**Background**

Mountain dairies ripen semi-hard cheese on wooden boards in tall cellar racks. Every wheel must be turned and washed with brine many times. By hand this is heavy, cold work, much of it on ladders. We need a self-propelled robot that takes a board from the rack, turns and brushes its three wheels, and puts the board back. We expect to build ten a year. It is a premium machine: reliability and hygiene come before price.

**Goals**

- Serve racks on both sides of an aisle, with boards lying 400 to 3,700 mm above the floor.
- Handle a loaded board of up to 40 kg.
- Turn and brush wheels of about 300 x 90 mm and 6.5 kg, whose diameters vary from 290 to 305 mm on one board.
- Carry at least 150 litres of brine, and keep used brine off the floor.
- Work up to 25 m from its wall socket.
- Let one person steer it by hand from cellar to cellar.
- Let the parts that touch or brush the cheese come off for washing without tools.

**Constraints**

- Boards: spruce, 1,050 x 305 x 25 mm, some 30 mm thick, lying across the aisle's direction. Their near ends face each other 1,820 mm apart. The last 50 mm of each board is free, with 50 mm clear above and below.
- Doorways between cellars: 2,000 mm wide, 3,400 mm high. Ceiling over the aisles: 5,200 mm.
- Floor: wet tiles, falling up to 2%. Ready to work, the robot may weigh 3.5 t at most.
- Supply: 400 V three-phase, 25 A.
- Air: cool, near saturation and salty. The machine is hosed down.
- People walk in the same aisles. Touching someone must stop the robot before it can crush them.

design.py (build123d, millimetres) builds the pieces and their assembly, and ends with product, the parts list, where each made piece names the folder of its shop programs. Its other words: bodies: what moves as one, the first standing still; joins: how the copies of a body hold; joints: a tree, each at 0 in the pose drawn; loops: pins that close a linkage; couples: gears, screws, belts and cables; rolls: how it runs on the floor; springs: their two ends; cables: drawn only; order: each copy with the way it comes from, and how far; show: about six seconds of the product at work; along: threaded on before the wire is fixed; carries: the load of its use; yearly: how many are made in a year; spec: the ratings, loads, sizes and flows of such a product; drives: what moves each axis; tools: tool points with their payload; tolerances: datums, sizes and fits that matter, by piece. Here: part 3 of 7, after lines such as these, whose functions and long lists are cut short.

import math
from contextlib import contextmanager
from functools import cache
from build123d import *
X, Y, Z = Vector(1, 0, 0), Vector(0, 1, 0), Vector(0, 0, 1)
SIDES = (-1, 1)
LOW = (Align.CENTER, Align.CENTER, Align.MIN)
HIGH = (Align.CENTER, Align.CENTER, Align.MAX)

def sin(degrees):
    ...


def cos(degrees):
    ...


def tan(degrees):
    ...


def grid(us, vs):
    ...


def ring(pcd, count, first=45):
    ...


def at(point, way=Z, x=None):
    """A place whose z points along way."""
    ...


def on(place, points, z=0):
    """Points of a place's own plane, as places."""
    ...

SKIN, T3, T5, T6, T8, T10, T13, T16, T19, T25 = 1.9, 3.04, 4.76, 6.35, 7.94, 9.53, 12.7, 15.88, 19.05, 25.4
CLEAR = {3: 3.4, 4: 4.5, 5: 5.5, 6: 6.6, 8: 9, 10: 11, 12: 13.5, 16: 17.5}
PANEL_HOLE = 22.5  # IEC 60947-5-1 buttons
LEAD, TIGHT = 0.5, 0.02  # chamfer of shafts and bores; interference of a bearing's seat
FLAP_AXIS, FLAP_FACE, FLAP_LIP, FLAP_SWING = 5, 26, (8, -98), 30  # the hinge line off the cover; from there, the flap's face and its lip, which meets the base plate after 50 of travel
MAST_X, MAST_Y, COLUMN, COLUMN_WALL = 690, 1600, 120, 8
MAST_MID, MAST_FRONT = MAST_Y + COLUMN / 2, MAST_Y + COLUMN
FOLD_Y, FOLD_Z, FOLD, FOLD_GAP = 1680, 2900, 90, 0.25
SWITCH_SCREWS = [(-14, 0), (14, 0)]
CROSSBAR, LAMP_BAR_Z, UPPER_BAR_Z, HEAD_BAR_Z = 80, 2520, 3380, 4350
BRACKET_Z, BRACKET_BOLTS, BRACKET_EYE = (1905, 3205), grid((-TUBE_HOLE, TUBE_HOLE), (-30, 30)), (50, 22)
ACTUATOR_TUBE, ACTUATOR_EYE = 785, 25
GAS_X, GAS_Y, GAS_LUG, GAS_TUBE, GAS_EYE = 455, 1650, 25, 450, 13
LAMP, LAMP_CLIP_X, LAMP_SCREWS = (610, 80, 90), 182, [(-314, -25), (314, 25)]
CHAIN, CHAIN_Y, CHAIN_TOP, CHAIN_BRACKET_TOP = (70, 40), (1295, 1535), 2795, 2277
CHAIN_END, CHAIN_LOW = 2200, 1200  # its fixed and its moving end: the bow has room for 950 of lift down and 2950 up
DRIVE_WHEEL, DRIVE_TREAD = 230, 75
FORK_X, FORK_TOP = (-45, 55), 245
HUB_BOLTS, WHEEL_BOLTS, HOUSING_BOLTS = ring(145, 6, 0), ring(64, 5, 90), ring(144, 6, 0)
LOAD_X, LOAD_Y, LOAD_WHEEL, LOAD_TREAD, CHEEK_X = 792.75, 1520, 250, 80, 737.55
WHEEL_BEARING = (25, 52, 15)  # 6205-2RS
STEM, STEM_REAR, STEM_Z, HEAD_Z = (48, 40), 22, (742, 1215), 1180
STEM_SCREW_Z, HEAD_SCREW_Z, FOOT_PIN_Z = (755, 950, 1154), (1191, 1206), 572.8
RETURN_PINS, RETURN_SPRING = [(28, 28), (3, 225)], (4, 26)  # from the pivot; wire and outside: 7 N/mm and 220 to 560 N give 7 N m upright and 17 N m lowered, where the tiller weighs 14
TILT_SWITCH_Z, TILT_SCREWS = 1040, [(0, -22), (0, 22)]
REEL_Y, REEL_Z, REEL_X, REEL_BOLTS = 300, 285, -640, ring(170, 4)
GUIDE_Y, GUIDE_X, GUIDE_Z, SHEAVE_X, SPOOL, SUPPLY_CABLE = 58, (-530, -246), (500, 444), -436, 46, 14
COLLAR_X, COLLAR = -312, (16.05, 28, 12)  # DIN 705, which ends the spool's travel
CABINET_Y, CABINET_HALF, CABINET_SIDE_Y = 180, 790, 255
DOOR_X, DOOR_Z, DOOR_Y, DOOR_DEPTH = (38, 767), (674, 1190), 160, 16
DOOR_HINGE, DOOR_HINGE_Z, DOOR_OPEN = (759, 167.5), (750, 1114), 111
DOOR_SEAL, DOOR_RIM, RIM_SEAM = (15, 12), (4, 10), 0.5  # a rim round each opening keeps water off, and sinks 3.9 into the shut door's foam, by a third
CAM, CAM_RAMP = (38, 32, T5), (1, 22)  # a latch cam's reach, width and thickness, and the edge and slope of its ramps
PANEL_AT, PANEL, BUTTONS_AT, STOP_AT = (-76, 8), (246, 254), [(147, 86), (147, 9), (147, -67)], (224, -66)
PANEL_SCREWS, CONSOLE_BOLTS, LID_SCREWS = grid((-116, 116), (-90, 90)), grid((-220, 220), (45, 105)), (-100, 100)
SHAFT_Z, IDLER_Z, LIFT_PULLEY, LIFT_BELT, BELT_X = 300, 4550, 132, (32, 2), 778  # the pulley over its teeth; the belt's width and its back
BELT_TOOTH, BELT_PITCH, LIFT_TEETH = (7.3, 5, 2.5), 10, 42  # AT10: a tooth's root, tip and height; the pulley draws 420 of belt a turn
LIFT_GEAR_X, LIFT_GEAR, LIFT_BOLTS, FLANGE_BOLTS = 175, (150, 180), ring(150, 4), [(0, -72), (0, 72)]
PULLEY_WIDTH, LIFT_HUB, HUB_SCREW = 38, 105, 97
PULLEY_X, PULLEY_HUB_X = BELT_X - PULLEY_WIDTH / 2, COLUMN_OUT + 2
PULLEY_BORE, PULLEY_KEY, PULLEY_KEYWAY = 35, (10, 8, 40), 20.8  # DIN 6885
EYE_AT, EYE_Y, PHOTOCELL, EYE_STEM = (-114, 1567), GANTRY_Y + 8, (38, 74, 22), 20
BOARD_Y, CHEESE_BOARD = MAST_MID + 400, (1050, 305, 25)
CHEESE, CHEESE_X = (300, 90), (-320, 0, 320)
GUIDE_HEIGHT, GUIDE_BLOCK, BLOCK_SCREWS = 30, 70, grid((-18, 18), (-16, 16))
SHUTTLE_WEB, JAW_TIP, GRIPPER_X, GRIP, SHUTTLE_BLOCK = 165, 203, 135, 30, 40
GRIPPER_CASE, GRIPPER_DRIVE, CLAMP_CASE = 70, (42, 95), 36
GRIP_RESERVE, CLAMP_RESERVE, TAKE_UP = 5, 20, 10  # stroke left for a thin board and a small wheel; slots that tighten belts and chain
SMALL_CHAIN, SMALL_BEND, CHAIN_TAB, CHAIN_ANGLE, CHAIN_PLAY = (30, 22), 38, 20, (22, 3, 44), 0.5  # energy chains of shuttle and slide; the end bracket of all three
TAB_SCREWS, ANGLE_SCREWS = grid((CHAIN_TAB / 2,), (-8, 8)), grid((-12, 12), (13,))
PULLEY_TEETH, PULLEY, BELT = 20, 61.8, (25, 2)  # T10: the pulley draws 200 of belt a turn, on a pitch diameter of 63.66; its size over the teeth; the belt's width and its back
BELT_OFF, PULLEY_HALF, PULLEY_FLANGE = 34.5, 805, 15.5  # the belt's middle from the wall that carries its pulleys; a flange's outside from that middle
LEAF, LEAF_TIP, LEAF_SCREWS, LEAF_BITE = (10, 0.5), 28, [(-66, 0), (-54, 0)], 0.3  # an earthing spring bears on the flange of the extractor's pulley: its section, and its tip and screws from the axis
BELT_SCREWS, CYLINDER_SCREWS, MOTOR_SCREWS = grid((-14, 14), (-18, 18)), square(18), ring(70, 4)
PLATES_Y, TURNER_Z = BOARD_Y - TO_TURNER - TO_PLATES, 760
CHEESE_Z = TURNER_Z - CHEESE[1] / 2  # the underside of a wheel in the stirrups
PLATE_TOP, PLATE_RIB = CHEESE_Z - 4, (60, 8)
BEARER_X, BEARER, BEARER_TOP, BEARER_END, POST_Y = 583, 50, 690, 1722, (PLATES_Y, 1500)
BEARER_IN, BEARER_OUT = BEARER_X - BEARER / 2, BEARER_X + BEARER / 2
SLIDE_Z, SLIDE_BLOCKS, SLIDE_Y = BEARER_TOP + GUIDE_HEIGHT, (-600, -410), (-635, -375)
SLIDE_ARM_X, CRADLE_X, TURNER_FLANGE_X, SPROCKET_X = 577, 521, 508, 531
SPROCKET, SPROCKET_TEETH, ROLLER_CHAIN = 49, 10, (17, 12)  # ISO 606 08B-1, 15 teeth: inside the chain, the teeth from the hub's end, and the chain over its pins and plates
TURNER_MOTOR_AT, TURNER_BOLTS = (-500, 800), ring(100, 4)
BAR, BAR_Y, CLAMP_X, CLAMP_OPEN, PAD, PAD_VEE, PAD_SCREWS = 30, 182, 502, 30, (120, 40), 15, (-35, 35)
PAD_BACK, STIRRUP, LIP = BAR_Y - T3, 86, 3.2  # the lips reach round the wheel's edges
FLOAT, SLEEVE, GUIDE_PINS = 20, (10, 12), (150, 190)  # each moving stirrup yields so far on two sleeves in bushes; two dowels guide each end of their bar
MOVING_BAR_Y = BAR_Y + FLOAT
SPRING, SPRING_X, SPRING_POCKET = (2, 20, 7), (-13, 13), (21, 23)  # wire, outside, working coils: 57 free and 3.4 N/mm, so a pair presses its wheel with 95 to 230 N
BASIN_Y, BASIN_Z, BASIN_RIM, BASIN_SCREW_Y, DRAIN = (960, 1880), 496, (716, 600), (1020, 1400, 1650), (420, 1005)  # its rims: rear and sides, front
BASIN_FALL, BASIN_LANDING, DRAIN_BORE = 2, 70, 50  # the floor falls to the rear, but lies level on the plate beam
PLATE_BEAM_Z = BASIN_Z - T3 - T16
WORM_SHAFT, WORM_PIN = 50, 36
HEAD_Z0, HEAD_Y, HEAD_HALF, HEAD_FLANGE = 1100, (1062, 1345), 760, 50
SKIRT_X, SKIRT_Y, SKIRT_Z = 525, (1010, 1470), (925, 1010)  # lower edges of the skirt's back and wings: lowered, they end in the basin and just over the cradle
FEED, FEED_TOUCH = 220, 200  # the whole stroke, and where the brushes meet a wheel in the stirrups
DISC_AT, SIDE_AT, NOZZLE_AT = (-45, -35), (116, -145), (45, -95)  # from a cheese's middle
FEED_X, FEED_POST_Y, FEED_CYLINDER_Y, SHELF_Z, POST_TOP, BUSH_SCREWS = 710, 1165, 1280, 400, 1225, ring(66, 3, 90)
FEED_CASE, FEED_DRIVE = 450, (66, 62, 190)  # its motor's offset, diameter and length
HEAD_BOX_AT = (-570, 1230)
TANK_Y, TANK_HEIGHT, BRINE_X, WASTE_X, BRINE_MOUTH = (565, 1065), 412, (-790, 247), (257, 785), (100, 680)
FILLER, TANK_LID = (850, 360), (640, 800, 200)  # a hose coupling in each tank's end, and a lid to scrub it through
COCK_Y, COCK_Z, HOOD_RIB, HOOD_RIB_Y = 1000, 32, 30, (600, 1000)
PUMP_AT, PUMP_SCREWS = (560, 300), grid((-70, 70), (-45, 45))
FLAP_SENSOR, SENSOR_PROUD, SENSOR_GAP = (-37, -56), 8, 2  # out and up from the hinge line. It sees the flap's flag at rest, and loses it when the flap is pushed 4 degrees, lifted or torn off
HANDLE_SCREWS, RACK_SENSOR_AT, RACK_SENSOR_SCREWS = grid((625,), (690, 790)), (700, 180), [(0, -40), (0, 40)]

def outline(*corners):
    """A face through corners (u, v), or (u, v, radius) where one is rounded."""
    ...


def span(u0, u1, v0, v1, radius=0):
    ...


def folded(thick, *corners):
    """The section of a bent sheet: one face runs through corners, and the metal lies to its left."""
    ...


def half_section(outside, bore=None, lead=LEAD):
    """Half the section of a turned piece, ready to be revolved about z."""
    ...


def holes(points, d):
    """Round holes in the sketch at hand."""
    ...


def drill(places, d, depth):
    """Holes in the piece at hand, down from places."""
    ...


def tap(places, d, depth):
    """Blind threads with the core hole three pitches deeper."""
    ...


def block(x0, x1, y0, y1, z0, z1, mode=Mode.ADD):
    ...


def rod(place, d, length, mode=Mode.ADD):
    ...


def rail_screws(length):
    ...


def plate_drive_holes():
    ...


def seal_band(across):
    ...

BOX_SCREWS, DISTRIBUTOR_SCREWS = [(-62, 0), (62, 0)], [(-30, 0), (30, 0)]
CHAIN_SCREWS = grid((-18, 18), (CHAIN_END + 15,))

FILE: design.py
def make_turner_motor_plate():
    seat = SLIDE_Z + T13 - TURNER_MOTOR_AT[1]
    with BuildPart() as p:
        with BuildSketch(Plane.YZ):
            add(outline((-85, seat), (85, seat), (62, 55, 15), (-62, 55, 15)))
            SlotCenterToCenter(TAKE_UP, 50.3, mode=Mode.SUBTRACT)
            with Locations(*TURNER_BOLTS):
                SlotCenterToCenter(TAKE_UP, CLEAR[8], mode=Mode.SUBTRACT)
        extrude(amount=T13)
    return p.part


def make_cradle_end():
    near, far = GUIDE_PINS[0] - CLAMP_RESERVE, GUIDE_PINS[1] + CLAMP_OPEN
    with BuildPart() as p:
        with BuildSketch(Plane.YZ):
            add(span(-BAR_Y - BAR - 6, far + 18, -24, 24, 10))
            holes([(0, 0)], 20.03)
            with Locations(((near + far) / 2, 0)):
                SlotCenterToCenter(far - near, 12.5, mode=Mode.SUBTRACT)
        extrude(amount=T10)
    return p.part


STUB, SPROCKET_PIN = SLIDE_ARM_X - 2 - CRADLE_X, 18


def make_cradle_stub():
    with BuildPart() as p:
        revolve(half_section([(20 + TIGHT, 0, STUB)], [(8, 0, STUB)]), Axis.Z)  # hollow for the clamp's lead
    return p.part


def make_driven_stub():
    with BuildPart() as p:
        revolve(half_section([(20 + TIGHT, 0, STUB)]), Axis.Z)
        drill([at((11, 0, SPROCKET_X + SPROCKET_PIN - CRADLE_X), X)], 6, 22)
    return p.part


def stirrup_bar(half, bore):
    with BuildPart() as p:
        block(-half, half, -BAR / 2, BAR / 2, -BAR / 2, BAR / 2)
        drill([at((x + u, BAR / 2, 0), Y) for x in CHEESE_X for u in PAD_SCREWS], bore, BAR)
        drill([at((s * CLAMP_X, BAR / 2, 0), Y) for s in SIDES], CLEAR[8], BAR)
    return p.part


def make_fixed_stirrup_bar():
    return stirrup_bar(CRADLE_X, CLEAR[6])


MOVING_HALF = CRADLE_X - 1 - T10


def make_moving_stirrup_bar():
    with BuildPart() as p:
        add(stirrup_bar(MOVING_HALF, SLEEVE[1]))
        drill([at((x + u, -BAR / 2, 0), -Y) for x in CHEESE_X for u in SPRING_X], *SPRING_POCKET)
    return p.part


def make_bar_shoe():
    with BuildPart() as p:
        with BuildSketch(Plane.YZ):
            add(span(GUIDE_PINS[0] - 18, MOVING_BAR_Y + BAR, -18, 18, 3))
            holes([(y, 0) for y in GUIDE_PINS], 11.98)
        extrude(amount=T10)
    return p.part


def vee(radius, back):
    """A shallow vee that touches a circle about the cheese's middle."""
    half, apex = PAD[0] / 2, radius / cos(PAD_VEE)
    return outline((-half, back), (-half, apex - half * tan(PAD_VEE), 3), (0, apex, 20), (half, apex - half * tan(PAD_VEE), 3), (half, back))


def make_stirrup_pad():
    with BuildPart() as p:
        extrude(vee(CHEESE[0] / 2, PAD_BACK), amount=PAD[1] / 2, both=True)
        tap([at((u, PAD_BACK, 0), Y) for u in PAD_SCREWS], 6, 18)
    return p.part


def make_stirrup():
    """Its lips carry a slippery wheel by the edges, and lift it off its plate as they close."""
    half, tip = STIRRUP / 2, CHEESE[0] / 2 - 25
    with BuildPart() as p:
        extrude(Plane.YZ * folded(T3, (tip, -half), (BAR_Y, -half), (BAR_Y, half), (tip, half)), amount=PAD[0] / 2, both=True)
        extrude(vee(CHEESE[0] / 2 - LIP, BAR_Y + 1), amount=STIRRUP, both=True, mode=Mode.INTERSECT)
        drill([at((u, BAR_Y, 0), Y) for u in PAD_SCREWS], CLEAR[6], T3)
    return p.part


# ======== Basin, plates and brush head
def basin_floor(y):
    """The height of the basin's underside."""
    return BASIN_Z - T3 + math.copysign(max(abs(y - PLATES_Y) - BASIN_LANDING, 0), y - PLATES_Y) * tan(BASIN_FALL)


BASIN_FLOOR = [(y, basin_floor(y)) for y in (BASIN_Y[0], PLATES_Y - BASIN_LANDING, PLATES_Y + BASIN_LANDING, BASIN_Y[1])]
DRAIN_SEAT = at((*DRAIN, basin_floor(DRAIN[1])), (0, sin(BASIN_FALL), -cos(BASIN_FALL)), X)


def make_basin():
    """A trough, welded tight between its two sides."""
    floor = Pos(0, PLATES_Y, BASIN_Z)
    with BuildPart() as p:
        extrude(Plane.YZ * folded(T3, (BASIN_Y[0], BASIN_RIM[0]), *BASIN_FLOOR, (BASIN_Y[1], BASIN_RIM[1])), amount=BEARER_IN - T3, both=True)
        drill(on(floor, [(x, 0) for x in CHEESE_X]), 34, T3)
        drill(on(floor, plate_drive_holes()), CLEAR[6], T3)
        drill([DRAIN_SEAT * Pos(0, 0, 1)], DRAIN_BORE, T3 + 2)
    return p.part


def make_basin_side():
    back, *landing, front = BASIN_FLOOR
    with BuildPart() as p:
        with BuildSketch(Plane.YZ):
            add(outline((*back, 5), *landing, (*front, 5), (BASIN_Y[1], BASIN_RIM[0], 30), (BASIN_Y[0], BASIN_RIM[0])))
            holes(grid(BASIN_SCREW_Y, (BEARER_TOP - BEARER / 2,)), CLEAR[6])
        extrude(amount=T3)
    return p.part


def make_drain_collar():
    with BuildPart() as p:  # leads the drips into the waste tank's mouth
        with BuildSketch():
            Circle(DRAIN_BORE / 2 + 7)
            Circle(DRAIN_BORE / 2, mode=Mode.SUBTRACT)
        extrude(amount=T6)
    return p.part


STANDPIPE, SEAL = 110, (30, 42, 7)


def make_standpipe():
    with BuildPart() as p:
        revolve(half_section([(88, 0, 10), (52, 10, STANDPIPE)], [(36, 0, STANDPIPE - SEAL[2]), (SEAL[1], STANDPIPE - SEAL[2], STANDPIPE)]), Axis.Z)
        drill(on(Pos(0, 0, 10), MOTOR_SCREWS), CLEAR[6], 10)
    return p.part


SPINDLE_Z, SOCKET, PLATE_HUB = (PLATE_BEAM_Z + 12, PLATE_TOP - T6 - 2), WORM_SHAFT - 9, 40
PLATE_PIN_Z, THUMB_HOLE = PLATE_TOP - T6 - PLATE_HUB / 2, 6.2  # a thumb screw goes through hub and shaft, so that plates and brushes come off for washing


def make_plate_spindle():
    shoulder = PLATE_TOP - T6 - PLATE_HUB
    with BuildPart() as p:
        revolve(half_section([(SEAL[0], SPINDLE_Z[0], shoulder), (19.97, shoulder, SPINDLE_Z[1])]), Axis.Z)
        drill([at((0, 0, SPINDLE_Z[0]), -Z)], 20, SOCKET)
        drill([at((15, 0, PLATE_BEAM_Z + WORM_PIN), X)], 6, 30)
        drill([at((15, 0, PLATE_PIN_Z), X)], THUMB_HOLE, 30)
    return p.part


def make_plate_hub():
    with BuildPart() as p:
        revolve(half_section([(64, -PLATE_HUB, 5 - PLATE_HUB), (40, 5 - PLATE_HUB, 0)], [(20, -PLATE_HUB, 0)]), Axis.Z)  # the rim slings brine off
        drill([at((-20, 0, -PLATE_HUB / 2), -X)], 6, 20)
        drill([at((20, 0, -PLATE_HUB / 2), X)], THUMB_HOLE, 20)
    return p.part


def make_plate_disc():
    with BuildPart() as p:
        with BuildSketch():
            Circle(110)
            with PolarLocations(68, 6):
                SlotOverall(52, 16, mode=Mode.SUBTRACT)
        extrude(amount=T6)
    return p.part


def make_plate_rib():
    with BuildPart() as p:  # sinks into the rind, so that the wheel turns against the brushes
        with BuildSketch():
            SlotOverall(*PLATE_RIB)
        extrude(amount=SKIN)
    return p.part


def head_points(offset):
    return [(x + offset[0], PLATES_Y + offset[1]) for x in CHEESE_X]


def make_brush_beam():
    top, brushes = Pos(0, 0, T6), head_points(DISC_AT) + head_points(SIDE_AT)
    posts = [(s * FEED_X, FEED_POST_Y) for s in SIDES]
    with BuildPart() as p:
        extrude(Plane.YZ * folded(T6, (HEAD_Y[1], T6 - HEAD_FLANGE), (HEAD_Y[1], T6), (HEAD_Y[0], T6), (HEAD_Y[0], T6 - HEAD_FLANGE)), amount=HEAD_HALF, both=True)
        drill(on(top, brushes), 34, T6)
        drill(on(top, posts), 50.3, T6)
        drill(on(top, [(x + u, y + v) for x, y in brushes for u, v in MOTOR_SCREWS]), CLEAR[6], T6)
        drill(on(top, [(x + u, y + v) for x, y in posts for u, v in BUSH_SCREWS]), 6, T6)
        drill(on(top, [(s * FEED_X, FEED_CYLINDER_Y) for s in SIDES]), CLEAR[8], T6)
        drill(on(top, head_points(NOZZLE_AT)), 10, T6)
        drill(on(top * Pos(*HEAD_BOX_AT), BOX_SCREWS), 5, T6)
    return p.part


def make_splash_skirt():
    """Goes down with the brushes, and sends what they throw into the basin. A tab on each wing stands under the beam's web."""
    top, (back, end) = HEAD_Z0 + T6 - HEAD_FLANGE, SKIRT_Y
    with BuildPart() as p:
        extrude(Plane.XY.offset(SKIRT_Z[1]) * folded(T3, (-SKIRT_X, end), (-SKIRT_X, back), (SKIRT_X, back), (SKIRT_X, end)), amount=top - SKIRT_Z[1])
        extrude(Plane.XZ.offset(-back) * outline((20 - SKIRT_X, SKIRT_Z[1]), (20 - SKIRT_X, SKIRT_Z[0], 10), (SKIRT_X - 20, SKIRT_Z[0], 10), (SKIRT_X - 20, SKIRT_Z[1])), amount=-T3)
        for x in (-SKIRT_X, SKIRT_X - T3):
            extrude(Plane.YZ.offset(x) * span(HEAD_Y[0] + 20, HEAD_Y[1] - 20, top, HEAD_Z0), amount=T3)
    return p.part


def make_feed_post():
    length = POST_TOP - SHELF_Z
    with BuildPart() as p:
        revolve(half_section([(30, 0, length)], lead=1), Axis.Z)
        tap([at((0, 0, 0), -Z), Pos(0, 0, length)], 10, 22)
    return p.part


def make_feed_bush():
    with BuildPart() as p:
        revolve(half_section([(50, -98, 0), (82, 0, 12)], [(30.2, -98, 12)]), Axis.Z)
        drill(on(Pos(0, 0, 12), BUSH_SCREWS), CLEAR[6], 12)
    return p.part


# ======== Standard parts
CAP = {3: (5.5, 2.5), 4: (7, 3), 5: (8.5, 4), 6: (10, 5), 8: (13, 6), 10: (16, 8), 12: (18, 10)}  # head and key
DOME = {4: (7.6, 2.2, 2.5), 5: (9.5, 2.75, 3), 6: (10.5, 3.3, 4), 8: (14, 4.4, 5)}
HEX = {6: (10, 4, 5.2), 8: (13, 5.3, 6.8), 10: (16, 6.4, 8.4), 12: (18, 7.5, 10.8), 16: (24, 10, 14.8)}  # flats, head and nut


def hexagon(flats, z=0):
    return Plane.XY.offset(z) * outline(*ring(flats / cos(30), 6, 0))


@cache
def make_screw(kind, d, length):
    shank = [(0, -length), (d / 2 - 0.1 * d, -length), (d / 2, 0.1 * d - length)]
    with BuildPart() as p:
        if kind == "Cap screw":
            revolve(Plane.XZ * outline(*shank, (d / 2, 0), (CAP[d][0] / 2, 0), (CAP[d][0] / 2, 0.9 * d), (CAP[d][0] / 2 - 0.1 * d, d), (0, d)), Axis.Z)
            extrude(hexagon(CAP[d][1], 0.45 * d), amount=d, mode=Mode.SUBTRACT)
        elif kind == "Button screw":
            across, high, key = DOME[d]
            revolve(Plane.XZ * outline(*shank, (d / 2, 0), (across / 2, 0), (across / 2, 0.15 * high), (0.36 * across, high, 0.9 * high), (0, high)), Axis.Z)
            extrude(hexagon(key, 0.35 * high), amount=d, mode=Mode.SUBTRACT)
        elif kind == "Flanged screw":  # ISO 7380-2
            across, high, key = DOME[d]
            revolve(Plane.XZ * outline(*shank, (d / 2, 0), (0.65 * across, 0), (0.65 * across, 0.2 * d), (0.48 * across, 0.2 * d), (0.33 * across, high, 0.6 * high), (0, high)), Axis.Z)
            extrude(hexagon(key, 0.35 * high), amount=d, mode=Mode.SUBTRACT)
        elif kind == "Thumb screw":  # DIN 464
            revolve(Plane.XZ * outline(*shank, (d / 2, 0), (d, 0), (d, 10), (2 * d, 10), (2 * d, 15, 1), (0, 15)), Axis.Z)
        elif kind == "Hex bolt":
            revolve(Plane.XZ * outline(*shank, (d / 2, 0), (0, 0)), Axis.Z)
            extrude(hexagon(HEX[d][0]), amount=HEX[d][1])
        elif kind == "Countersunk screw":
            revolve(Plane.XZ * outline(*shank, (d / 2, -0.62 * d), (1.12 * d, 0), (0, 0)), Axis.Z)
            extrude(hexagon(DOME[d][2], -0.4 * d), amount=d, mode=Mode.SUBTRACT)
        else:
            revolve(Plane.XZ * outline(*shank, (d / 2, 0), (0, 0)), Axis.Z)
            extrude(hexagon(d / 2, -0.4 * length), amount=length, mode=Mode.SUBTRACT)
    return p.part


def make_lock_nut(d):
    with BuildPart() as p:
        extrude(hexagon(HEX[d][0]), amount=HEX[d][2])
        rod(Pos(), HEX[d][0] - 1, HEX[d][2] + 0.3 * d)
        rod(Pos(), d, 2 * d, Mode.SUBTRACT)
    return p.part


def make_thin_nut(d):
    with BuildPart() as p:
        extrude(hexagon(HEX[d][0]), amount=d / 2)
        rod(Pos(), d, d, Mode.SUBTRACT)
    return p.part


def make_ring(bore, outside, height):
    with BuildPart() as p:
        rod(Pos(), outside, height)
        rod(Pos(), bore, height, Mode.SUBTRACT)
    return p.part


def make_inner_ring(bore, outside, width):
    return make_ring(bore, bore + 0.32 * (outside - bore), width)


def make_outer_ring(bore, outside, width):
    race, rim = bore + 0.32 * (outside - bore) + 0.1, outside - 0.25 * (outside - bore)
    with BuildPart() as p:
        revolve(half_section([(outside, 0, width)], [(rim, 0, 0.3), (race, 0.3, width - 0.3), (rim, width - 0.3, width)], lead=0), Axis.Z)
    return p.part


def make_dowel(d, length):
    with BuildPart() as p:
        revolve(half_section([(d, 0, length)], lead=d / 10), Axis.Z)
    return p.part


def make_clip(groove, outside, thick):
    with BuildPart() as p:
        with BuildSketch():
            Circle(outside / 2)
            Circle(groove / 2, mode=Mode.SUBTRACT)
            add(outline((0, -0.42 * groove), (outside, -0.7 * groove), (outside, 0.7 * groove), (0, 0.42 * groove)), mode=Mode.SUBTRACT)
        extrude(amount=thick)
    return p.part


def make_key(width, height, length):
    with BuildPart() as p:
        with BuildSketch(Plane.YZ):
            SlotOverall(length, width, rotation=90)
        extrude(amount=height)
    return p.part


def make_buffer(d, height, stud):
    with BuildPart() as p:
        revolve(half_section([(stud, -10, 0), (d, 0, height)], lead=0.5), Axis.Z)
    return p.part


def coils(wire, outside, turns, z0, z1):
    """A helix of wire in the piece at hand."""
    path = Edge.make_helix((z1 - z0) / turns, z1 - z0, (outside - wire) / 2, center=(0, 0, z0))
    with BuildSketch(Plane(path @ 0, z_dir=path % 0)) as section:
        Circle(wire / 2)
    sweep(section.sketch, path, is_frenet=True)


def make_compression_spring(wire, outside, turns, length):
    """Stands on z = 0 as fitted; its closed ends are drawn as rings"""
    with BuildPart() as p:
        coils(wire, outside - 0.02, turns, 0.75 * wire, length - 0.75 * wire)
        for z in (0, length - wire):
            add(Pos(0, 0, z) * make_ring(outside - 2 * wire - 0.2, outside + 0.2, wire))
    return p.part


def make_return_spring():
    """As fitted, from its lower pin on z = 0; the pins lie along x. Its 30 coils are drawn as a sleeve"""
    (wire, outside), length = RETURN_SPRING, math.dist(*RETURN_PINS)
    radius = (outside - wire) / 2
    eye = radius - wire / 2 - 4  # from a pin's middle to its loop's
    shank = eye + radius + 14
    with BuildPart() as p:
        revolve(half_section([(outside, shank, length - shank)], [(outside - 2 * wire, shank, length - shank)], lead=0), Axis.Z)
        for end in (Pos(), Pos(0, 0, length) * FLIP):
            with Locations(end * at((0, 0, eye), X, Y)):
                Torus(radius, wire / 2)
            rod(end * Pos(0, 0, eye + radius), wire - 0.4, 15)
            rod(end * at((-wire / 2, 0, shank + 0.4), X), wire - 0.6, radius + wire / 2 + 0.5)
    return p.part


# ======== Bought drives. A flange lies on z = 0, with the shaft along +z
def motor_body(place, d, length):
    """A smooth wash-down motor with its end cap."""
    with Locations(place):
        Cylinder(d / 2, length - 12, align=LOW)
        with Locations((0, 0, length - 12)):
            Cone(d / 2, d / 2 - 10, 12, align=LOW)


def make_worm_gearmotor(size, motor, length, screws, thread):
    with BuildPart() as p:
        extrude(span(-size / 2, size / 2, -size / 2, size / 2, 8), amount=-size)
        motor_body(at((size / 2, 0, -size / 2 - 4), X), motor, length)
        rod(Pos(), 33.6 if size < 100 else 50, 4)
        drill([Pos(0, 0, 4)], 20.1, 34)
        drill(on(Pos(), screws), thread, 16)
    return p.part


def make_output_shaft(d, length, pin=0, key=0, hole=6):
    """With a cross hole, or with its DIN 6885 key."""
    with BuildPart() as p:
        revolve(half_section([(d, -30, length)]), Axis.Z)
        if pin:
            drill([at((d / 2, 0, pin), X)], hole, d)
        if key:
            block(0, d / 2 + 0.4 * key, -key / 2, key / 2, length - 42, length - 2)
    return p.part


def make_servo_gearmotor(length):
    with BuildPart() as p:
        rod(at((0, 0, 0), -Z), 80, 85)
        extrude(Plane.XY.offset(-85) * span(-40, 40, -40, 40, 10), amount=85 - length)
        rod(Pos(), 50, 4)
        drill([Pos(0, 0, 4)], 16.1, 34)
        drill(on(Pos(), MOTOR_SCREWS), 6, 16)
    return p.part


def make_turner_gearmotor():
    with BuildPart() as p:
        rod(at((0, 0, 0), -Z), 120, 130)
        motor_body(at((0, 0, -130), -Z), 126, 270)
        rod(Pos(), 50, 4)
        drill([Pos(0, 0, 4)], 20.1, 34)
        drill(on(Pos(), TURNER_BOLTS), 8, 18)
    return p.part


def make_hub_gearmotor():
    with BuildPart() as p:
        revolve(half_section([(126, -145, -12), (164, -12, 0), (100, 0, T13)], lead=2), Axis.Z)
        drill([Pos(0, 0, T13)], 60.1, 50)
        drill(on(Pos(), HUB_BOLTS), CLEAR[8], 12)
    return p.part


WHEEL_FLANGE = FORK_X[1] - 15  # from the motor's flange to the wheel's web

def make_hub_output():
    with BuildPart() as p:
        revolve(half_section([(60, T13 - 50, 16), (90, 16, WHEEL_FLANGE), (40, WHEEL_FLANGE, WHEEL_FLANGE + 10)]), Axis.Z)
        drill(on(Pos(0, 0, WHEEL_FLANGE), WHEEL_BOLTS), 10, 18)
    return p.part


def make_drive_wheel():
    half = DRIVE_TREAD / 2
    with BuildPart() as p:
        revolve(Plane.XZ * outline((20, -15), (80, -15), (85, -half), (DRIVE_WHEEL / 2, -half, 6), (DRIVE_WHEEL / 2, half, 6), (85, half), (80, -3), (20, -3)), Axis.Z)
        drill(on(Pos(0, 0, -3), WHEEL_BOLTS), CLEAR[10], 12)
    return p.part


def make_load_wheel():
    half, seat, width = LOAD_TREAD / 2, WHEEL_BEARING[1] - TIGHT, WHEEL_BEARING[2]
    side = [(22, half - width), (seat / 2, half - width), (seat / 2, half), (40, half), (48, 9), (92, 9), (100, half), (LOAD_WHEEL / 2, half, 5)]
    with BuildPart() as p:
        revolve(Plane.XZ * outline(*[(c[0], -c[1], *c[2:]) for c in side], *side[::-1]), Axis.Z)
    return p.part


def make_lift_gearmotor():
    """About its hollow shaft; the motor points along +x."""
    half, size = LIFT_GEAR[0] / 2, LIFT_GEAR[1] / 2
    with BuildPart() as p:
        extrude(span(-size, size, -size, size, 20), amount=half, both=True)
        extrude(Plane.YZ.offset(size) * span(-65, 65, -65, 65, 14), amount=300)
        rod(Pos(0, 0, half), 100, 4)
        drill([Pos(0, 0, half + 4)], 60.1, 2 * half + 4)
        drill([Pos(0, 0, 20.1)], 90.1, 40.2)
        drill(on(Pos(0, 0, half), LIFT_BOLTS), 10, 20)
    return p.part


def make_lift_gear_hub():
    with BuildPart() as p:
        revolve(half_section([(60, -LIFT_HUB, -20), (90, -20, 20), (60, 20, LIFT_HUB)], [(40, -LIFT_HUB, LIFT_HUB)]), Axis.Z)
        block(-6, 6, 0, 23.3, -LIFT_HUB, LIFT_HUB, Mode.SUBTRACT)
        drill([at((0, 30, s * HUB_SCREW), Y) for s in SIDES], 6, 8)
    return p.part


def make_cylinder_case(size, length, stroke, rod_d, round_case=False):
    """The case of a screw and its rod, which stands on z = 0."""
    with BuildPart() as p:
        if round_case:
            rod(Pos(), size, length)
            drill([at((0, 0, 0), -Z)], 8, 18)
        else:
            extrude(span(-size / 2, size / 2, -size / 2, size / 2, 3), amount=length)
            drill(on(at((0, 0, 0), -Z), CYLINDER_SCREWS), 5, 12)
        drill([Pos(0, 0, length)], rod_d + 0.1, 20)
        drill([Pos(0, 0, length - 12)], rod_d + 6.1, stroke + 10)
    return p.part


def make_gripper_cylinder():
    """A small screw jack; its worm and motor point along -x."""
    with BuildPart() as p:
        add(make_cylinder_case(50, GRIPPER_CASE, GRIP + GRIP_RESERVE, 20))
        motor_body(at((-25, 0, GRIPPER_CASE - 24), -X), *GRIPPER_DRIVE)
    return p.part


def make_feed_cylinder():
    """Its motor stands beside it, toward +x, on a belt case."""
    with BuildPart() as p:
        add(make_cylinder_case(50, FEED_CASE, FEED, 20))
        extrude(outline((25, -25), (25, 25), (FEED_DRIVE[0] + 34, 34, 30), (FEED_DRIVE[0] + 34, -34, 30)), amount=45)
        motor_body(Pos(FEED_DRIVE[0], 0, 45), *FEED_DRIVE[1:])
    return p.part


def make_cylinder_rod(rod_d, reach):
    """Its end on z = 0; reach: how far that stands out of the case when extended."""
    with BuildPart() as p:
        revolve(half_section([(rod_d + 6, -reach - 22, -reach - 12), (rod_d, -reach - 12, 0)], lead=0), Axis.Z)
        drill([Pos()], 8, 18)
    return p.part


def strut_ends(upper, lower, fold=0):
    """The distance between a strut's eyes, each (y, z), with the mast folded so far."""
    u, v = upper[0] - FOLD_Y, upper[1] - FOLD_Z
    return math.dist((FOLD_Y + u * cos(fold) - v * sin(fold), FOLD_Z + u * sin(fold) + v * cos(fold)), lower)


ACTUATOR_EYES = [(MAST_Y - BRACKET_EYE[0], z + BRACKET_EYE[1]) for z in BRACKET_Z[::-1]]
GAS_EYES = [(MAST_MID - CROSSBAR / 2 - GAS_LUG, UPPER_BAR_Z), (GAS_Y, LAMP_BAR_Z + CROSSBAR / 2 + GAS_LUG)]
ACTUATOR_STROKE, GAS_STROKE = [strut_ends(*eyes) - strut_ends(*eyes, FOLD) for eyes in (ACTUATOR_EYES, GAS_EYES)]


def strut_eye(place, bore, width):
    with Locations(place * Rot(0, 90, 0)):
        Cylinder(bore + 3, width)
        Cylinder(bore / 2, width, mode=Mode.SUBTRACT)


def strut_tube(d, length, rod_d, stroke, bore, width):
    """Hangs down from its eye."""
    with BuildPart() as p:
        revolve(half_section([(d, -length, -3 * bore), (width - 1, -3 * bore, -bore / 2 - 1)], lead=1), Axis.Z)
        strut_eye(Pos(), bore, width)
        rod(Pos(0, 0, -length), rod_d + 0.1, 30, Mode.SUBTRACT)
        rod(Pos(0, 0, 25 - length), rod_d + 6.1, stroke + 15, Mode.SUBTRACT)
    return p.part


def strut_rod(eyes, tube, rod_d, bore, width):
    """About the tube's eye, fully out."""
    length = strut_ends(*eyes)
    with BuildPart() as p:
        revolve(half_section([(min(width - 1, rod_d - 2), bore / 2 + 1 - length, 3 * bore - length), (rod_d, 3 * bore - length, 25 - tube), (rod_d + 6, 25 - tube, 40 - tube)], lead=0), Axis.Z)
        strut_eye(Pos(0, 0, -length), bore, width)
    return p.part


def make_fold_actuator():
    with BuildPart() as p:
        add(strut_tube(45, ACTUATOR_TUBE, 28, ACTUATOR_STROKE, 12, ACTUATOR_EYE))
        with BuildSketch(Plane.XY.offset(-40)):
            with Locations((0, -34)):
                SlotOverall(118, 58, rotation=90)
        extrude(amount=-48)
        revolve(Pos(0, -64, 0) * half_section([(56, -186, -88)], lead=4), Axis((0, -64, 0), Z))
    return p.part


def make_fold_actuator_rod():
    return strut_rod(ACTUATOR_EYES, ACTUATOR_TUBE, 28, 12, ACTUATOR_EYE)


def make_gas_spring():
    return strut_tube(32, GAS_TUBE, 14, GAS_STROKE, 8, GAS_EYE)


def make_gas_spring_rod():
    return strut_rod(GAS_EYES, GAS_TUBE, 14, 8, GAS_EYE)


# ======== Bought guides, bearings and transmissions
def rail_section(play=0):
    right = [(10 + play, 0), (10 + play, 5 + play), (7 + play, 5 + play), (7 + play, 10 - play), (10 + play, 10 - play), (10 + play, 17.5 + play)]
    return Plane.YZ * outline(*right, *[(-y, z) for y, z in right[::-1]])


def make_profile_rail(length):
    with BuildPart() as p:
        extrude(rail_section(), amount=length / 2, both=True)
        drill(on(Pos(0, 0, 17.5), rail_screws(length)), 6, 17.5)
        drill(on(Pos(0, 0, 17.5), rail_screws(length)), 9.5, 7.5)
    return p.part


def make_guide_block():
    with BuildPart() as p:
        block(-GUIDE_BLOCK / 2, GUIDE_BLOCK / 2, -22, 22, 4, GUIDE_HEIGHT)
        extrude(rail_section(0.05), amount=GUIDE_BLOCK, both=True, mode=Mode.SUBTRACT)
        drill(on(Pos(0, 0, GUIDE_HEIGHT), BLOCK_SCREWS), 5, 11)
    return p.part


def make_flange_bearing(bolts, width, height, race, hole):
    """An oval two-bolt housing on z = 0."""
    reach = max(math.hypot(*b) for b in bolts)
    with BuildPart() as p:
        with BuildSketch():
            SlotCenterToCenter(2 * reach, 2.6 * hole, rotation=90 * (bolts[0][0] == 0))
        extrude(amount=height / 2)
        rod(Pos(), width, height - 4)
        revolve(half_section([(race + 0.1, 0, 5.9), (race + 8.1, 5.9, height - 9.9), (race + 0.1, height - 9.9, height)], lead=0), Axis.Z, mode=Mode.SUBTRACT)
        drill(on(Pos(0, 0, height / 2), bolts), hole, height / 2)
    return p.part


def make_bearing_insert(bore, height, race, collar=0):
    """A collar takes a set screw."""
    with BuildPart() as p:
        revolve(half_section([(race, 2, 6), (race + 8, 6, height - 10), (race, height - 10, height + collar)], [(bore, 2, height + collar)], lead=0), Axis.Z)
        if collar:
            drill([at((race / 2, 0, height + collar - 6), X)], 6, race / 2)
    return p.part


def make_flanged_bush(bore, outside, length):
    with BuildPart() as p:
        revolve(half_section([(outside, 2 - length, 0), (outside + 8, 0, 2)], [(bore, 2 - length, 2)], lead=0), Axis.Z)
    return p.part


COLLAR_SCREW = at((COLLAR[1] / 2, 0, 0), X)


def make_guide_collar():
    bore, outside, width = COLLAR
    with BuildPart() as p:
        revolve(half_section([(outside, -width / 2, width / 2)], [(bore, -width / 2, width / 2)]), Axis.Z)
        drill([COLLAR_SCREW], 6, outside / 2)
    return p.part


def toothed(d, teeth, depth):
    """The face of a toothed-belt pulley or a sprocket."""
    with BuildSketch() as face:
        Circle(d / 2)
        with PolarLocations(d / 2, teeth):
            Rectangle(2 * depth, 0.45 * math.pi * d / teeth, mode=Mode.SUBTRACT)
    return face.sketch


def make_lift_pulley():
    hub = PULLEY_HUB_X - PULLEY_X
    with BuildPart() as p:
        extrude(toothed(LIFT_PULLEY, LIFT_TEETH, BELT_TOOTH[2]), amount=PULLEY_WIDTH)
        for z in (0, PULLEY_WIDTH - 2.5):
            rod(Pos(0, 0, z), LIFT_PULLEY + 16, 2.5)
        rod(Pos(0, 0, hub), 60, -hub)
        rod(Pos(0, 0, hub), PULLEY_BORE, PULLEY_WIDTH - hub, Mode.SUBTRACT)
        block(0, PULLEY_KEYWAY, -PULLEY_KEY[0] / 2, PULLEY_KEY[0] / 2, hub, PULLEY_WIDTH, Mode.SUBTRACT)
    return p.part


def make_belt_pulley():
    """About the wall that carries it."""
    with BuildPart() as p:
        extrude(Plane.XY.offset(BELT_OFF) * toothed(PULLEY, PULLEY_TEETH, 2.5), amount=13, both=True)
        rod(Pos(0, 0, 3), 34, BELT_OFF - 16)
        for z in (BELT_OFF - PULLEY_FLANGE, BELT_OFF + 13):
            rod(Pos(0, 0, z), PULLEY + 8, 2.5)
        rod(Pos(), 16, 60, Mode.SUBTRACT)
        block(0, 10.3, -2.5, 2.5, 0, 60, Mode.SUBTRACT)
        drill([at((0, 17, 11), Y)], 6, 12)
    return p.part


def make_idler_stud():
    with BuildPart() as p:
        revolve(half_section([(24, 0, BELT_OFF - 15.6), (17, BELT_OFF - 15.6, BELT_OFF + 15.6), (24, BELT_OFF + 15.6, BELT_OFF + 19)], lead=0), Axis.Z)
        extrude(hexagon(8, BELT_OFF + 12), amount=8, mode=Mode.SUBTRACT)
        drill([at((0, 0, 0), -Z)], 10, 18)
    return p.part


def make_idler_wheel():
    low, high = BELT_OFF - PULLEY_FLANGE, BELT_OFF + PULLEY_FLANGE
    with BuildPart() as p:
        revolve(half_section([(PULLEY + 8, low, low + 2.5), (PULLEY, low + 2.5, high - 2.5), (PULLEY + 8, high - 2.5, high)], [(17.1, low, high)], lead=0), Axis.Z)
    return p.part


def make_roller_stud(d, width, collar, thread, length):
    """Its collar bears on z = 0."""
    shoulder, end = 2 * thread - 4, collar + width
    with BuildPart() as p:
        revolve(half_section([(thread, -length, 0), (shoulder, 0, collar - 0.1), (thread, collar - 0.1, end - 2.9), (shoulder, end - 2.9, end)], lead=0), Axis.Z)
        extrude(hexagon(thread / 2, end - 6), amount=6, mode=Mode.SUBTRACT)
    return p.part


def make_roller_wheel(d, width, collar, thread, length):
    end = collar + width
    with BuildPart() as p:
        revolve(half_section([(d, collar, end)], [(thread + 0.1, collar, end - 3), (2 * thread - 3, end - 3, end)], lead=1), Axis.Z)
    return p.part


def make_belt(centres, d, width, thick):
    """Along x. Belts have teeth and end in their clamps, and the chain has links; each is drawn as a smooth, rigid loop, a lift belt as its back alone"""
    with BuildPart() as p:
        with BuildSketch():
            SlotCenterToCenter(centres, d + 2 * thick)
            SlotCenterToCenter(centres, d, mode=Mode.SUBTRACT)
        extrude(amount=width / 2, both=True)
    return p.part


def make_sprocket():
    with BuildPart() as p:
        extrude(Plane.XY.offset(SPROCKET_TEETH) * toothed(SPROCKET, 15, 3), amount=3.5, both=True)
        rod(Pos(), 36, 24)
        rod(Pos(), 20.05, 24, Mode.SUBTRACT)
        drill([at((18, 0, SPROCKET_PIN), X)], 6, 36)
    return p.part


def make_energy_chain():
    """Drawn as it stands; its bow rises with the carriage"""
    (width, height), (back, front), pitch = CHAIN, CHAIN_Y, 62
    radius = (front - back) / 2
    mid, bow, low = back + radius, CHAIN_TOP - radius, CHAIN_LOW
    with BuildPart() as p:
        with BuildSketch(Plane.YZ):
            add(outline((back, CHAIN_END), (back, CHAIN_TOP, radius), (front, CHAIN_TOP, radius), (front, low), (front - height, low), (front - height, CHAIN_TOP - height, radius - height), (back + height, CHAIN_TOP - height, radius - height), (back + height, CHAIN_END)))
        extrude(amount=width / 2, both=True)
        with BuildSketch(Plane.YZ):  # the room for the cables
            add(outline((back + 5, CHAIN_END), (back + 5, CHAIN_TOP - 5, radius - 5), (front - 5, CHAIN_TOP - 5, radius - 5), (front - 5, low), (front - height + 5, low), (front - height + 5, CHAIN_TOP - height + 5, radius - height + 5), (back + height - 5, CHAIN_TOP - height + 5, radius - height + 5), (back + height - 5, CHAIN_END)))
        extrude(amount=width / 2 - 7, both=True, mode=Mode.SUBTRACT)
        links = [at((0, back + height / 2, z), -Y, X) for z in range(CHAIN_END + 60, int(bow), pitch)] + [at((0, front - height / 2, z), Y, X) for z in range(int(bow) - 20, low + 155, -pitch)]
        links += [at((0, mid + (radius - height / 2) * cos(a), bow + (radius - height / 2) * sin(a)), (0, cos(a), sin(a)), X) for a in range(15, 180, 30)]
        with Locations(*links):
            Box(width - 14, 32, height + 4, mode=Mode.SUBTRACT)
            with Locations((0, 24, 0)):
                Box(width + 2, 6, 18, mode=Mode.SUBTRACT)
        block(7 - width / 2, width / 2 - 7, front - 6, front, low, low + 125, Mode.SUBTRACT)  # open links let the cables out
        drill([at((u, back + height, z), Y) for u, z in CHAIN_SCREWS], CLEAR[6], height)
        drill([at((u, back + height, z), Y) for u, z in CHAIN_SCREWS], 12, 6)
    return p.part


def make_small_chain(bow, fixed, moving):
    """Lies on z = 0, with its fixed end at the origin and its bow toward -x. Drawn as it stands, simplified"""
    (width, height), lower, upper = SMALL_CHAIN, bow - fixed, moving - fixed

    def band(inset):
        outer, inner = SMALL_BEND + height / 2 - inset, SMALL_BEND - height / 2 + inset
        ends = [(0, -outer), (lower - outer, -outer, outer), (lower - outer, outer, outer), (upper, outer), (upper, inner), (lower - inner, inner, inner), (lower - inner, -inner, inner), (0, -inner)]
        return Plane.XZ * Pos(0, SMALL_BEND + height / 2) * outline(*ends)

    with BuildPart() as p:
        extrude(band(0), amount=width / 2, both=True)
        extrude(band(3), amount=width / 2 - 4, both=True, mode=Mode.SUBTRACT)
        block(max(upper - 60, lower), upper, 4 - width / 2, width / 2 - 4, 2 * SMALL_BEND + height / 2, 2 * SMALL_BEND + height, Mode.SUBTRACT)  # open links let the cables out
        with Locations(*[(x, 0, height) for x in range(-20, lower, -30)]):
            Box(16, width - 8, 8, mode=Mode.SUBTRACT)
        block(0, CHAIN_TAB, -width / 2, width / 2, 0, 3)
        drill(on(Pos(0, 0, 3), TAB_SCREWS), CLEAR[5], 3)
    return p.part


def make_chain_end():
    """One leg is screwed on z = 0, and the other takes a chain's last link. The two are drawn just apart, as the chains are drawn rigid"""
    leg, thick, length = CHAIN_ANGLE
    with BuildPart() as p:
        extrude(Plane.YZ * outline((0, 0), (leg, 0), (leg, thick), (thick, thick, 1), (thick, leg), (0, leg)), amount=length / 2, both=True)
        drill(on(Pos(0, 0, thick), ANGLE_SCREWS), CLEAR[5], thick)
    return p.part


# ======== Reel, liquids and brushes
def make_reel_housing():
    with BuildPart() as p:  # spring and slip rings
        revolve(half_section([(200, 0, 112), (50, 112, 372), (70, 372, 378)], lead=0), Axis.Z)
        drill(on(at((0, 0, 0), -Z), REEL_BOLTS), 10, 18)
    return p.part


def make_reel_drum():
    with BuildPart() as p:
        revolve(half_section([(400, 112.2, 116), (230, 116, 368), (400, 368, 371.8)], [(50.2, 112.2, 371.8)], lead=0), Axis.Z)
    return p.part


def make_cable_coil():
    turns = [corner_ for k in range(18) for corner_ in ((148, 116 + SUPPLY_CABLE * k), (160, 116 + SUPPLY_CABLE * (k + 0.5), 5))]
    with BuildPart() as p:
        revolve(Plane.XZ * outline((115, 116), *turns, (148, 368), (115, 368)), Axis.Z)
    return p.part


def make_tank(xs, mouth, bore):
    """Stands on z = 0, in its place in the body"""
    end = max(xs, key=abs)
    out = X * math.copysign(1, end)
    cock, filler = at((end, COCK_Y, COCK_Z), out, Z), at((end, *FILLER), out)
    with BuildPart() as p:
        extrude(span(*xs, *TANK_Y, 30), amount=TANK_HEIGHT)
        rod(Pos(out.X * TANK_LID[0], TANK_LID[1], TANK_HEIGHT), TANK_LID[2], 8)
        extrude(Plane.XY.offset(6) * span(xs[0] + 6, xs[1] - 6, TANK_Y[0] + 6, TANK_Y[1] - 6, 24), amount=TANK_HEIGHT - 12, mode=Mode.SUBTRACT)
        drill([Pos(*mouth, TANK_HEIGHT)], bore, 7)
        rod(cock, 32, 48)
        rod(cock * at((0, 0, 22), X), 12, 30)
        rod(cock * at((30, -25, 22), Y), 10, 50)
        rod(filler, 38, 48)
        drill([filler * Pos(0, 0, 48)], 25, 55)
    return p.part


PUMP_PORT = (-88, 55, 70)


def make_pump():
    with BuildPart() as p:
        extrude(span(-85, 85, -58, 58, 8), amount=6)
        block(-50, 50, -25, 25, 6, 30)
        motor_body(at((-40, 0, 62), X), 76, 150)
        extrude(Plane.YZ.offset(-40) * span(-36, 36, 24, 104, 12), amount=-60)
        rod(at((PUMP_PORT[0], -PUMP_PORT[1], PUMP_PORT[2]), Y), 16, 2 * PUMP_PORT[1])
        drill(on(Pos(0, 0, 6), PUMP_SCREWS), CLEAR[6], 6)
    return p.part


def make_nozzle():
    with BuildPart() as p:
        revolve(half_section([(10, -16, 0), (14, 0, 10), (8, 10, 30)], [(4, -16, 30)], lead=0), Axis.Z)
    return p.part


DISC_BRUSH, SIDE_BRUSH, BRUSH_CORE = (200, 35), (80, 95), 40  # diameter, and the height of the bristles
BRUSH_REACH = HEAD_Z0 + T6 - FEED_TOUCH - CHEESE_Z  # from a gearmotor's flange to a wheel's underside
DISC_BACK, SIDE_END = BRUSH_REACH - CHEESE[1] - DISC_BRUSH[1], BRUSH_REACH - 5
BRUSH_SCREW = at((-BRUSH_CORE / 2, 0, WORM_PIN), -X)


def make_brush_core(end, disc=0):
    """Hangs from a gearmotor's flange on z = 0, along +z"""
    with BuildPart() as p:
        rod(Pos(0, 0, 16), BRUSH_CORE, end - 16)
        if disc:
            rod(Pos(0, 0, end - 14), disc, 14)
        rod(Pos(), 20, WORM_SHAFT + 1, Mode.SUBTRACT)
        drill([BRUSH_SCREW], 6, BRUSH_CORE / 2)
        drill([at((BRUSH_CORE / 2, 0, WORM_PIN), X)], THUMB_HOLE, BRUSH_CORE / 2)
    return p.part


def make_disc_bristles():
    d, height = DISC_BRUSH
    with BuildPart() as p:  # rows of tufts on a mat
        rod(Pos(0, 0, DISC_BACK), d - 4, 4)
        with Locations((0, 0, DISC_BACK)):
            with PolarLocations(0.29 * d, 12):
                Box(0.38 * d, 9, height, align=LOW)
    return p.part


def make_side_bristles():
    d, height = SIDE_BRUSH
    with BuildPart() as p:  # a dense fill, drawn as a fluted sleeve
        extrude(Plane.XY.offset(SIDE_END) * toothed(d, 12, 3), amount=-height)
        rod(Pos(), BRUSH_CORE, SIDE_END, Mode.SUBTRACT)
    return p.part


def make_cheese():
    with BuildPart() as p:
        revolve(Plane.XZ * outline((0, 0), (CHEESE[0] / 2, 0, 14), (CHEESE[0] / 2, CHEESE[1], 14), (0, CHEESE[1])), Axis.Z)
    return p.part


def make_cheese_board():
    with BuildPart() as p:
        Box(*CHEESE_BOARD, align=LOW)
    return p.part


# ======== Tiller head, about the foot of its neck
def belly_button():
    with BuildPart() as p:
        block(-35, 35, -50, 5, 156, 231)
        fillet(p.edges().group_by(Axis.Z)[0].filter_by(Axis.Y), 24)
        fillet(p.faces().sort_by(Axis.Y)[0].edges() + p.faces().sort_by(Axis.Z)[-1].edges().filter_by(Axis.Y), 12)
    return p.part


def make_tiller_head():
    sections = [(0, 56, 48, 0), (14, 62, 50, 0), (30, 90, 52, 0), (48, 112, 56, 0), (95, 118, 64, -2), (145, 116, 74, -4), (192, 104, 76, -4), (222, 86, 58, -2)]  # height, width, depth, lean
    with BuildPart() as p:
        loft([Pos(0, lean - 2, z) * span(-w / 2, w / 2, -d / 2, d / 2, d / 5) for z, w, d, lean in sections], ruled=True)
        for s in SIDES:
            with BuildLine(Plane.XZ) as loop:
                FilletPolyline((s * 20, 26), (s * 176, 42), (s * 178, 124), radius=24)
            sweep(Plane(loop.line @ 0, x_dir=Y, z_dir=loop.line % 0) * Face(Wire(Edge.make_ellipse(12, 8.5))), loop.line)
            with Locations(at((s * 48, 0, 127), (s * cos(8), 0, -sin(8)))):
                Cone(18, 15, 130, align=LOW)
            rod(at((s * 40, 0, 154), X * s), 20, 26)
        add(belly_button(), mode=Mode.SUBTRACT)
        block(-STEM[0] / 2 - 0.1, STEM[0] / 2 + 0.1, -STEM_REAR, STEM[1] - STEM_REAR + 0.1, 0, STEM_Z[1] - HEAD_Z, Mode.SUBTRACT)
        block(-30, 30, -40, -28.5, 50, 64, Mode.SUBTRACT)  # the recess of the type plate
        for z in HEAD_SCREW_Z:
            rod(at((0, -STEM_REAR, z - HEAD_Z), -Y), CLEAR[5], 3, Mode.SUBTRACT)
            rod(at((0, -STEM_REAR - 3, z - HEAD_Z), -Y), 11, 10, Mode.SUBTRACT)
    return p.part


def make_belly_button():
    return belly_button()


def make_throttle():
    with BuildPart() as p:
        extrude(Plane.XY * outline((-24, -5, 3), (24, -5, 3), (10, 12, 6), (-10, 12, 6)), amount=26)
    return p.part


# ======== Hinges, latches and handles
def make_flap_hinge():
    """Its pin along x; y is up and z outward."""
    with BuildPart() as p:
        block(-24, 24, 4.2, 16, -FLAP_AXIS, 2 - FLAP_AXIS)
        for x in (-24, 10):
            rod(at((x, 0, 0), X), 8, 14)
            block(x, x + 14, 0, 5, -FLAP_AXIS, 2 - FLAP_AXIS)
        rod(at((-10, 0, 0), X), 4, 20)
    return p.part


def make_flap_hinge_leaf():
    with BuildPart() as p:
        rod(at((-9.8, 0, 0), X), 8, 19.6)
        extrude(Plane.ZY * outline((-1, -3), (2, -2), (3, -6), (3, -9), (3 - SKIN * cos(45), -9 - SKIN * sin(45)), (14 - SKIN * cos(45), -20 - SKIN * sin(45)), (11, -23), (-1, -11)), amount=9.8, both=True)
        rod(at((-10, 0, 0), X), 4.1, 20, Mode.SUBTRACT)
    return p.part


HINGE_FOOT = CABINET_Y - DOOR_HINGE[1]


def make_door_hinge():
    with BuildPart() as p:
        block(-26, -14, -2.5, HINGE_FOOT, -20, 20)
        for z in (-20, 8):
            block(-14, 0, -2.5, 2.5, z, z + 12)
            rod(Pos(0, 0, z), 8, 12)
        rod(Pos(0, 0, -8), 4, 16)
        drill([at((-20, HINGE_FOOT, v), Y) for v in (-12, 12)], 5, 10)
    return p.part


def make_door_hinge_leaf():
    with BuildPart() as p:
        rod(Pos(0, 0, -7.8), 8, 15.6)
        block(-10, 3, DOOR_Y + SKIN - DOOR_HINGE[1], -3, -7.8, 7.8)
        block(-3, 3, -4, 0, -7.8, 7.8)
        rod(Pos(0, 0, -8), 4.1, 16, Mode.SUBTRACT)
    return p.part


def make_door_seal():
    with BuildPart() as p:
        extrude(seal_band(DOOR_SEAL[0]), amount=DOOR_SEAL[1])
    return p.part


LATCH_GRIP = CABINET_Y + SKIN - DOOR_Y


def make_latch():
    with BuildPart() as p:
        revolve(half_section([(22, 2 - LATCH_GRIP, 0), (28, 0, 4)], [(12.1, 2 - LATCH_GRIP, -6), (17, -6, 4)], lead=0), Axis.Z)
    return p.part


def make_latch_insert():
    with BuildPart() as p:
        revolve(half_section([(12, -LATCH_GRIP, -5.9), (16.8, -5.9, -3)], lead=0), Axis.Z)
        block(-4, 4, -4, 4, -3, 3)
        block(-4, 4, -4, 4, 0.2 - LATCH_GRIP - CAM[2], -LATCH_GRIP)
        rod(Pos(0, 0, -LATCH_GRIP - CAM[2]), 5, 13, Mode.SUBTRACT)
    return p.part


def make_handle():
    half = (HANDLE_SCREWS[1][1] - HANDLE_SCREWS[0][1]) / 2
    with BuildPart() as p:
        extrude(Plane.YZ * outline((-half - 28, 0), (-half + 10, 0), (-half + 10, 24, 6), (half - 10, 24, 6), (half - 10, 0), (half + 22, 0), (half + 22, 33, 8), (-half - 28, 33, 14)), amount=10, both=True)
        drill([at((0, s * half, 0), -Z) for s in SIDES], 6, 14)
    return p.part


# ======== Controls, lamps and sensors; the panel's face is z = 0
SCREEN_AT, SCREEN = (2, 48), (115, 86)


def make_operator_panel():
    keys = [(-48 + 20 * k, v) for k in range(6) for v in (-8, -24)] + grid((-70, 74), (-24, -8, 30, 50, 70, 86)) + grid((-94, -64, -46, -30, -14, 2), (-62, -77, -92, -107)) + [(58, -62), (44, -77), (72, -77), (58, -92), (96, -62), (96, -84), (96, -107), (36, -107), (54, -107), (74, -107)]
    with BuildPart() as p:
        extrude(span(-PANEL[0] / 2, PANEL[0] / 2, -PANEL[1] / 2, PANEL[1] / 2, 4), amount=9)
        extrude(span(15 - PANEL[0] / 2, PANEL[0] / 2 - 15, 11 - PANEL[1] / 2, PANEL[1] / 2 - 11, 4), amount=-45)
        with Locations((*SCREEN_AT, 9)):
            Box(*SCREEN, 3, align=HIGH, mode=Mode.SUBTRACT)
        with Locations(*[(u, v, 9) for u, v in keys]):
            Box(12, 11, 1, align=LOW)
        drill(on(at((0, 0, 0), -Z), [(u, v) for u, v in PANEL_SCREWS]), 4, 7.5)
    return p.part


def make_screen():
    with BuildPart() as p:
        Box(*SCREEN, 2, align=LOW)
    return p.part


def make_push_button():
    with BuildPart() as p:
        revolve(half_section([(22, -45, 0), (30, 0, 8), (22, 8, 12)], lead=1), Axis.Z)
    return p.part


def make_stop_button():
    with BuildPart() as p:
        revolve(Plane.XZ * outline((0, -45), (11, -45), (11, 0), (15, 0), (15, 16), (20, 18), (20, 32, 8), (0, 34)), Axis.Z)
    return p.part


def make_isolator_plate():
    with BuildPart() as p:
        extrude(span(-42, 42, -42, 66, 5), amount=6)
        rod(Pos(), PANEL_HOLE, 6, Mode.SUBTRACT)
    return p.part


def make_isolator_knob():
    with BuildPart() as p:
        revolve(half_section([(22, -24, 0), (78, 0, 16)], lead=2), Axis.Z)
        extrude(Plane.XY.offset(16) * span(-9, 9, -36, 36, 8), amount=20)
    return p.part


def make_isolator_switch():
    with BuildPart() as p:
        extrude(span(-34, 34, -38, 38, 4), amount=75)
        rod(Pos(), 22, 20, Mode.SUBTRACT)
    return p.part


def make_barrel_sensor():
    """Its nut bears on z = 0."""
    with BuildPart() as p:
        revolve(half_section([(12, -37, -5), (18, -5, 0), (12, 0, T6 + SENSOR_PROUD)]), Axis.Z)
    return p.part


def make_tiller_sensor():
    with BuildPart() as p:  # a cup over the sleeve's end
        revolve(half_section([(78, -40, 16)], lead=1), Axis.Z)
        drill([Pos(0, 0, 16)], 60.1, 16)
        drill([Pos()], 56, 22)
        drill([at((39, 0, 8), X)], 6, 12)
    return p.part


def make_tilt_switch():
    with BuildPart() as p:
        extrude(span(-10, 10, -28, 28, 3), amount=16)
        drill(on(Pos(0, 0, 16), TILT_SCREWS), CLEAR[3], 16)
        drill(on(Pos(0, 0, 16), TILT_SCREWS), 6, 5)
    return p.part


def make_earth_stud():
    with BuildPart() as p:
        rod(Pos(), 20, 4)
        extrude(hexagon(HEX[6][0], 4), amount=HEX[6][2])
        rod(Pos(), 6, 14)
    return p.part


def make_earthing_brush():
    """Its head bears on z = 0, and the spring inside it presses its tip on the wheel's rim"""
    with BuildPart() as p:
        extrude(hexagon(HEX[8][0]), amount=12)
        rod(Pos(0, 0, -T13), 8, T13)
        rod(Pos(0, 0, DRIVE_TREAD / 2 - FORK_X[1]), 5, FORK_X[1] - DRIVE_TREAD / 2)
    return p.part


def make_earthing_spring():
    """About the pulley's axis, on the wall that carries it"""
    (width, thick), tip, knee = LEAF, BELT_OFF - PULLEY_FLANGE + LEAF_BITE, LEAF_SCREWS[1][0] + 6
    upper = [(LEAF_SCREWS[0][0] - 6, thick), (knee, thick, 1.5), (-LEAF_TIP, tip + 1, 3), (5 - LEAF_TIP, tip - 4)]
    lower = [(LEAF_SCREWS[0][0] - 6, 0), (knee + 0.2, 0, 2), (-LEAF_TIP, tip + 0.3, 2.5), (4.65 - LEAF_TIP, tip - 4.35)]
    with BuildPart() as p:
        extrude(Plane.XZ * outline(*lower, *upper[::-1]), amount=width / 2, both=True)
        drill(on(Pos(0, 0, thick), LEAF_SCREWS), CLEAR[4], thick)
    return p.part


def make_photocell():
    width, height, depth = PHOTOCELL
    u, v = width / 2, height / 2
    with BuildPart() as p:
        extrude(outline((-u, -v, 2), (u, -v, 2), (u, v, 2), (10 - u, v, 2), (-u, v - 14, 2)), amount=depth)
        extrude(Plane.XY.offset(depth) * span(3 - u, u - 3, 3 - v, -12, 2), amount=-2, mode=Mode.SUBTRACT)  # its window
        rod(Pos(0, 0, -EYE_STEM), 12, EYE_STEM)
    return p.part


def make_fold_switch():
    with BuildPart() as p:
        extrude(span(-20, 20, -11, 11, 2), amount=8)
        drill(on(Pos(0, 0, 8), SWITCH_SCREWS), CLEAR[3], 8)
        drill(on(Pos(0, 0, 8), SWITCH_SCREWS), 6, 3)
    return p.part


def make_board_sensor():
    with BuildPart() as p:
        extrude(span(-17, 17, -17, 17, 6), amount=40)
        rod(Pos(0, 0, -20), 12, 20)
        drill([Pos(0, 0, 40)], 22, 2)
    return p.part


def make_rack_sensor():
    with BuildPart() as p:
        extrude(span(-35, 35, -60, 60, 8), amount=44)
        drill([Pos(0, 0, 44)], 36, 3)
        drill(on(at((0, 0, 0), -Z), RACK_SENSOR_SCREWS), 6, 14)
    return p.part


def make_beacon_base():
    with BuildPart() as p:
        revolve(half_section([(10, -10, 0), (80, 0, 58)], lead=1), Axis.Z)
    return p.part


def make_beacon_lens():
    with BuildPart() as p:
        revolve(Plane.XZ * outline((0, 58), (40, 58), (38, 116, 14), (0, 116)), Axis.Z)
    return p.part


def make_horn():
    with BuildPart() as p:
        revolve(Plane.XZ * outline((0, -10), (5, -10), (5, 0), (42, 0), (42, 22), (39, 24), (39, 80), (44, 92), (44, 97), (38, 97), (14, 60), (0, 60)), Axis.Z)
    return p.part


LAMP_BASE, LAMP_GLAND = 30, at((-LAMP[0] / 2, 0, 16), -X)
LAMP_HOOK, LAMP_HOOKS = (22, 6, 3), [(s * LAMP_CLIP_X, t * LAMP[1] / 2, 40.5) for s, t in grid(SIDES, SIDES)]  # four clips hook into the diffuser


def make_lamp_body():
    """A damp-proof batten, which hangs from z = 0 along +z."""
    length, width, _ = LAMP
    with BuildPart() as p:
        extrude(span(-length / 2, length / 2, -width / 2, width / 2, 12), amount=LAMP_BASE)
        for u, v in LAMP_SCREWS:
            extrude(span(u - 14, u + 14, v - 7, v + 7, 3) & span(-length / 2 - 16, length / 2 + 16, -width, width), amount=3)
        with Locations(*[(s * LAMP_CLIP_X, t * (width / 2 + 1.5), 8) for s, t in grid(SIDES, SIDES)]):
            Box(22, 3, 34, align=LOW)
        with Locations(*LAMP_HOOKS):
            Box(*LAMP_HOOK)
        rod(LAMP_GLAND, 20, 14)
        rod(LAMP_GLAND, 14, 26)
        drill(on(Pos(0, 0, 3), LAMP_SCREWS), CLEAR[5], 3)
    return p.part


def make_lamp_diffuser():
    length, width, height = LAMP
    with BuildPart() as p:
        extrude(Plane.XZ * outline((-length / 2, LAMP_BASE), (length / 2, LAMP_BASE), (length / 2 - 14, height, 30), (14 - length / 2, height, 30)), amount=width / 2, both=True)
        extrude(Plane.YZ * outline((-width / 2, LAMP_BASE), (width / 2, LAMP_BASE), (width / 2 - 4, height - 0.5, 28), (4 - width / 2, height - 0.5, 28)), amount=length, both=True, mode=Mode.INTERSECT)
        with Locations(*LAMP_HOOKS):
            Box(*LAMP_HOOK, mode=Mode.SUBTRACT)
    return p.part


def make_junction_box():
    with BuildPart() as p:
        extrude(span(-75, 75, -36, 36, 6), amount=45)
        drill(on(Pos(0, 0, 45), BOX_SCREWS), CLEAR[5], 45)
        drill(on(Pos(0, 0, 45), BOX_SCREWS), 10, 35)
    return p.part


def make_distributor():
    with BuildPart() as p:
        extrude(span(-40, 40, -16, 16, 4), amount=8)
        extrude(span(-24, 24, -16, 16, 4), amount=70)
        for u, z in grid((-12, 12), (26, 54)):
            rod(at((u, -16, z), -Y), 14, 12)
        drill(on(Pos(0, 0, 8), DISTRIBUTOR_SCREWS), CLEAR[5], 8)
    return p.part
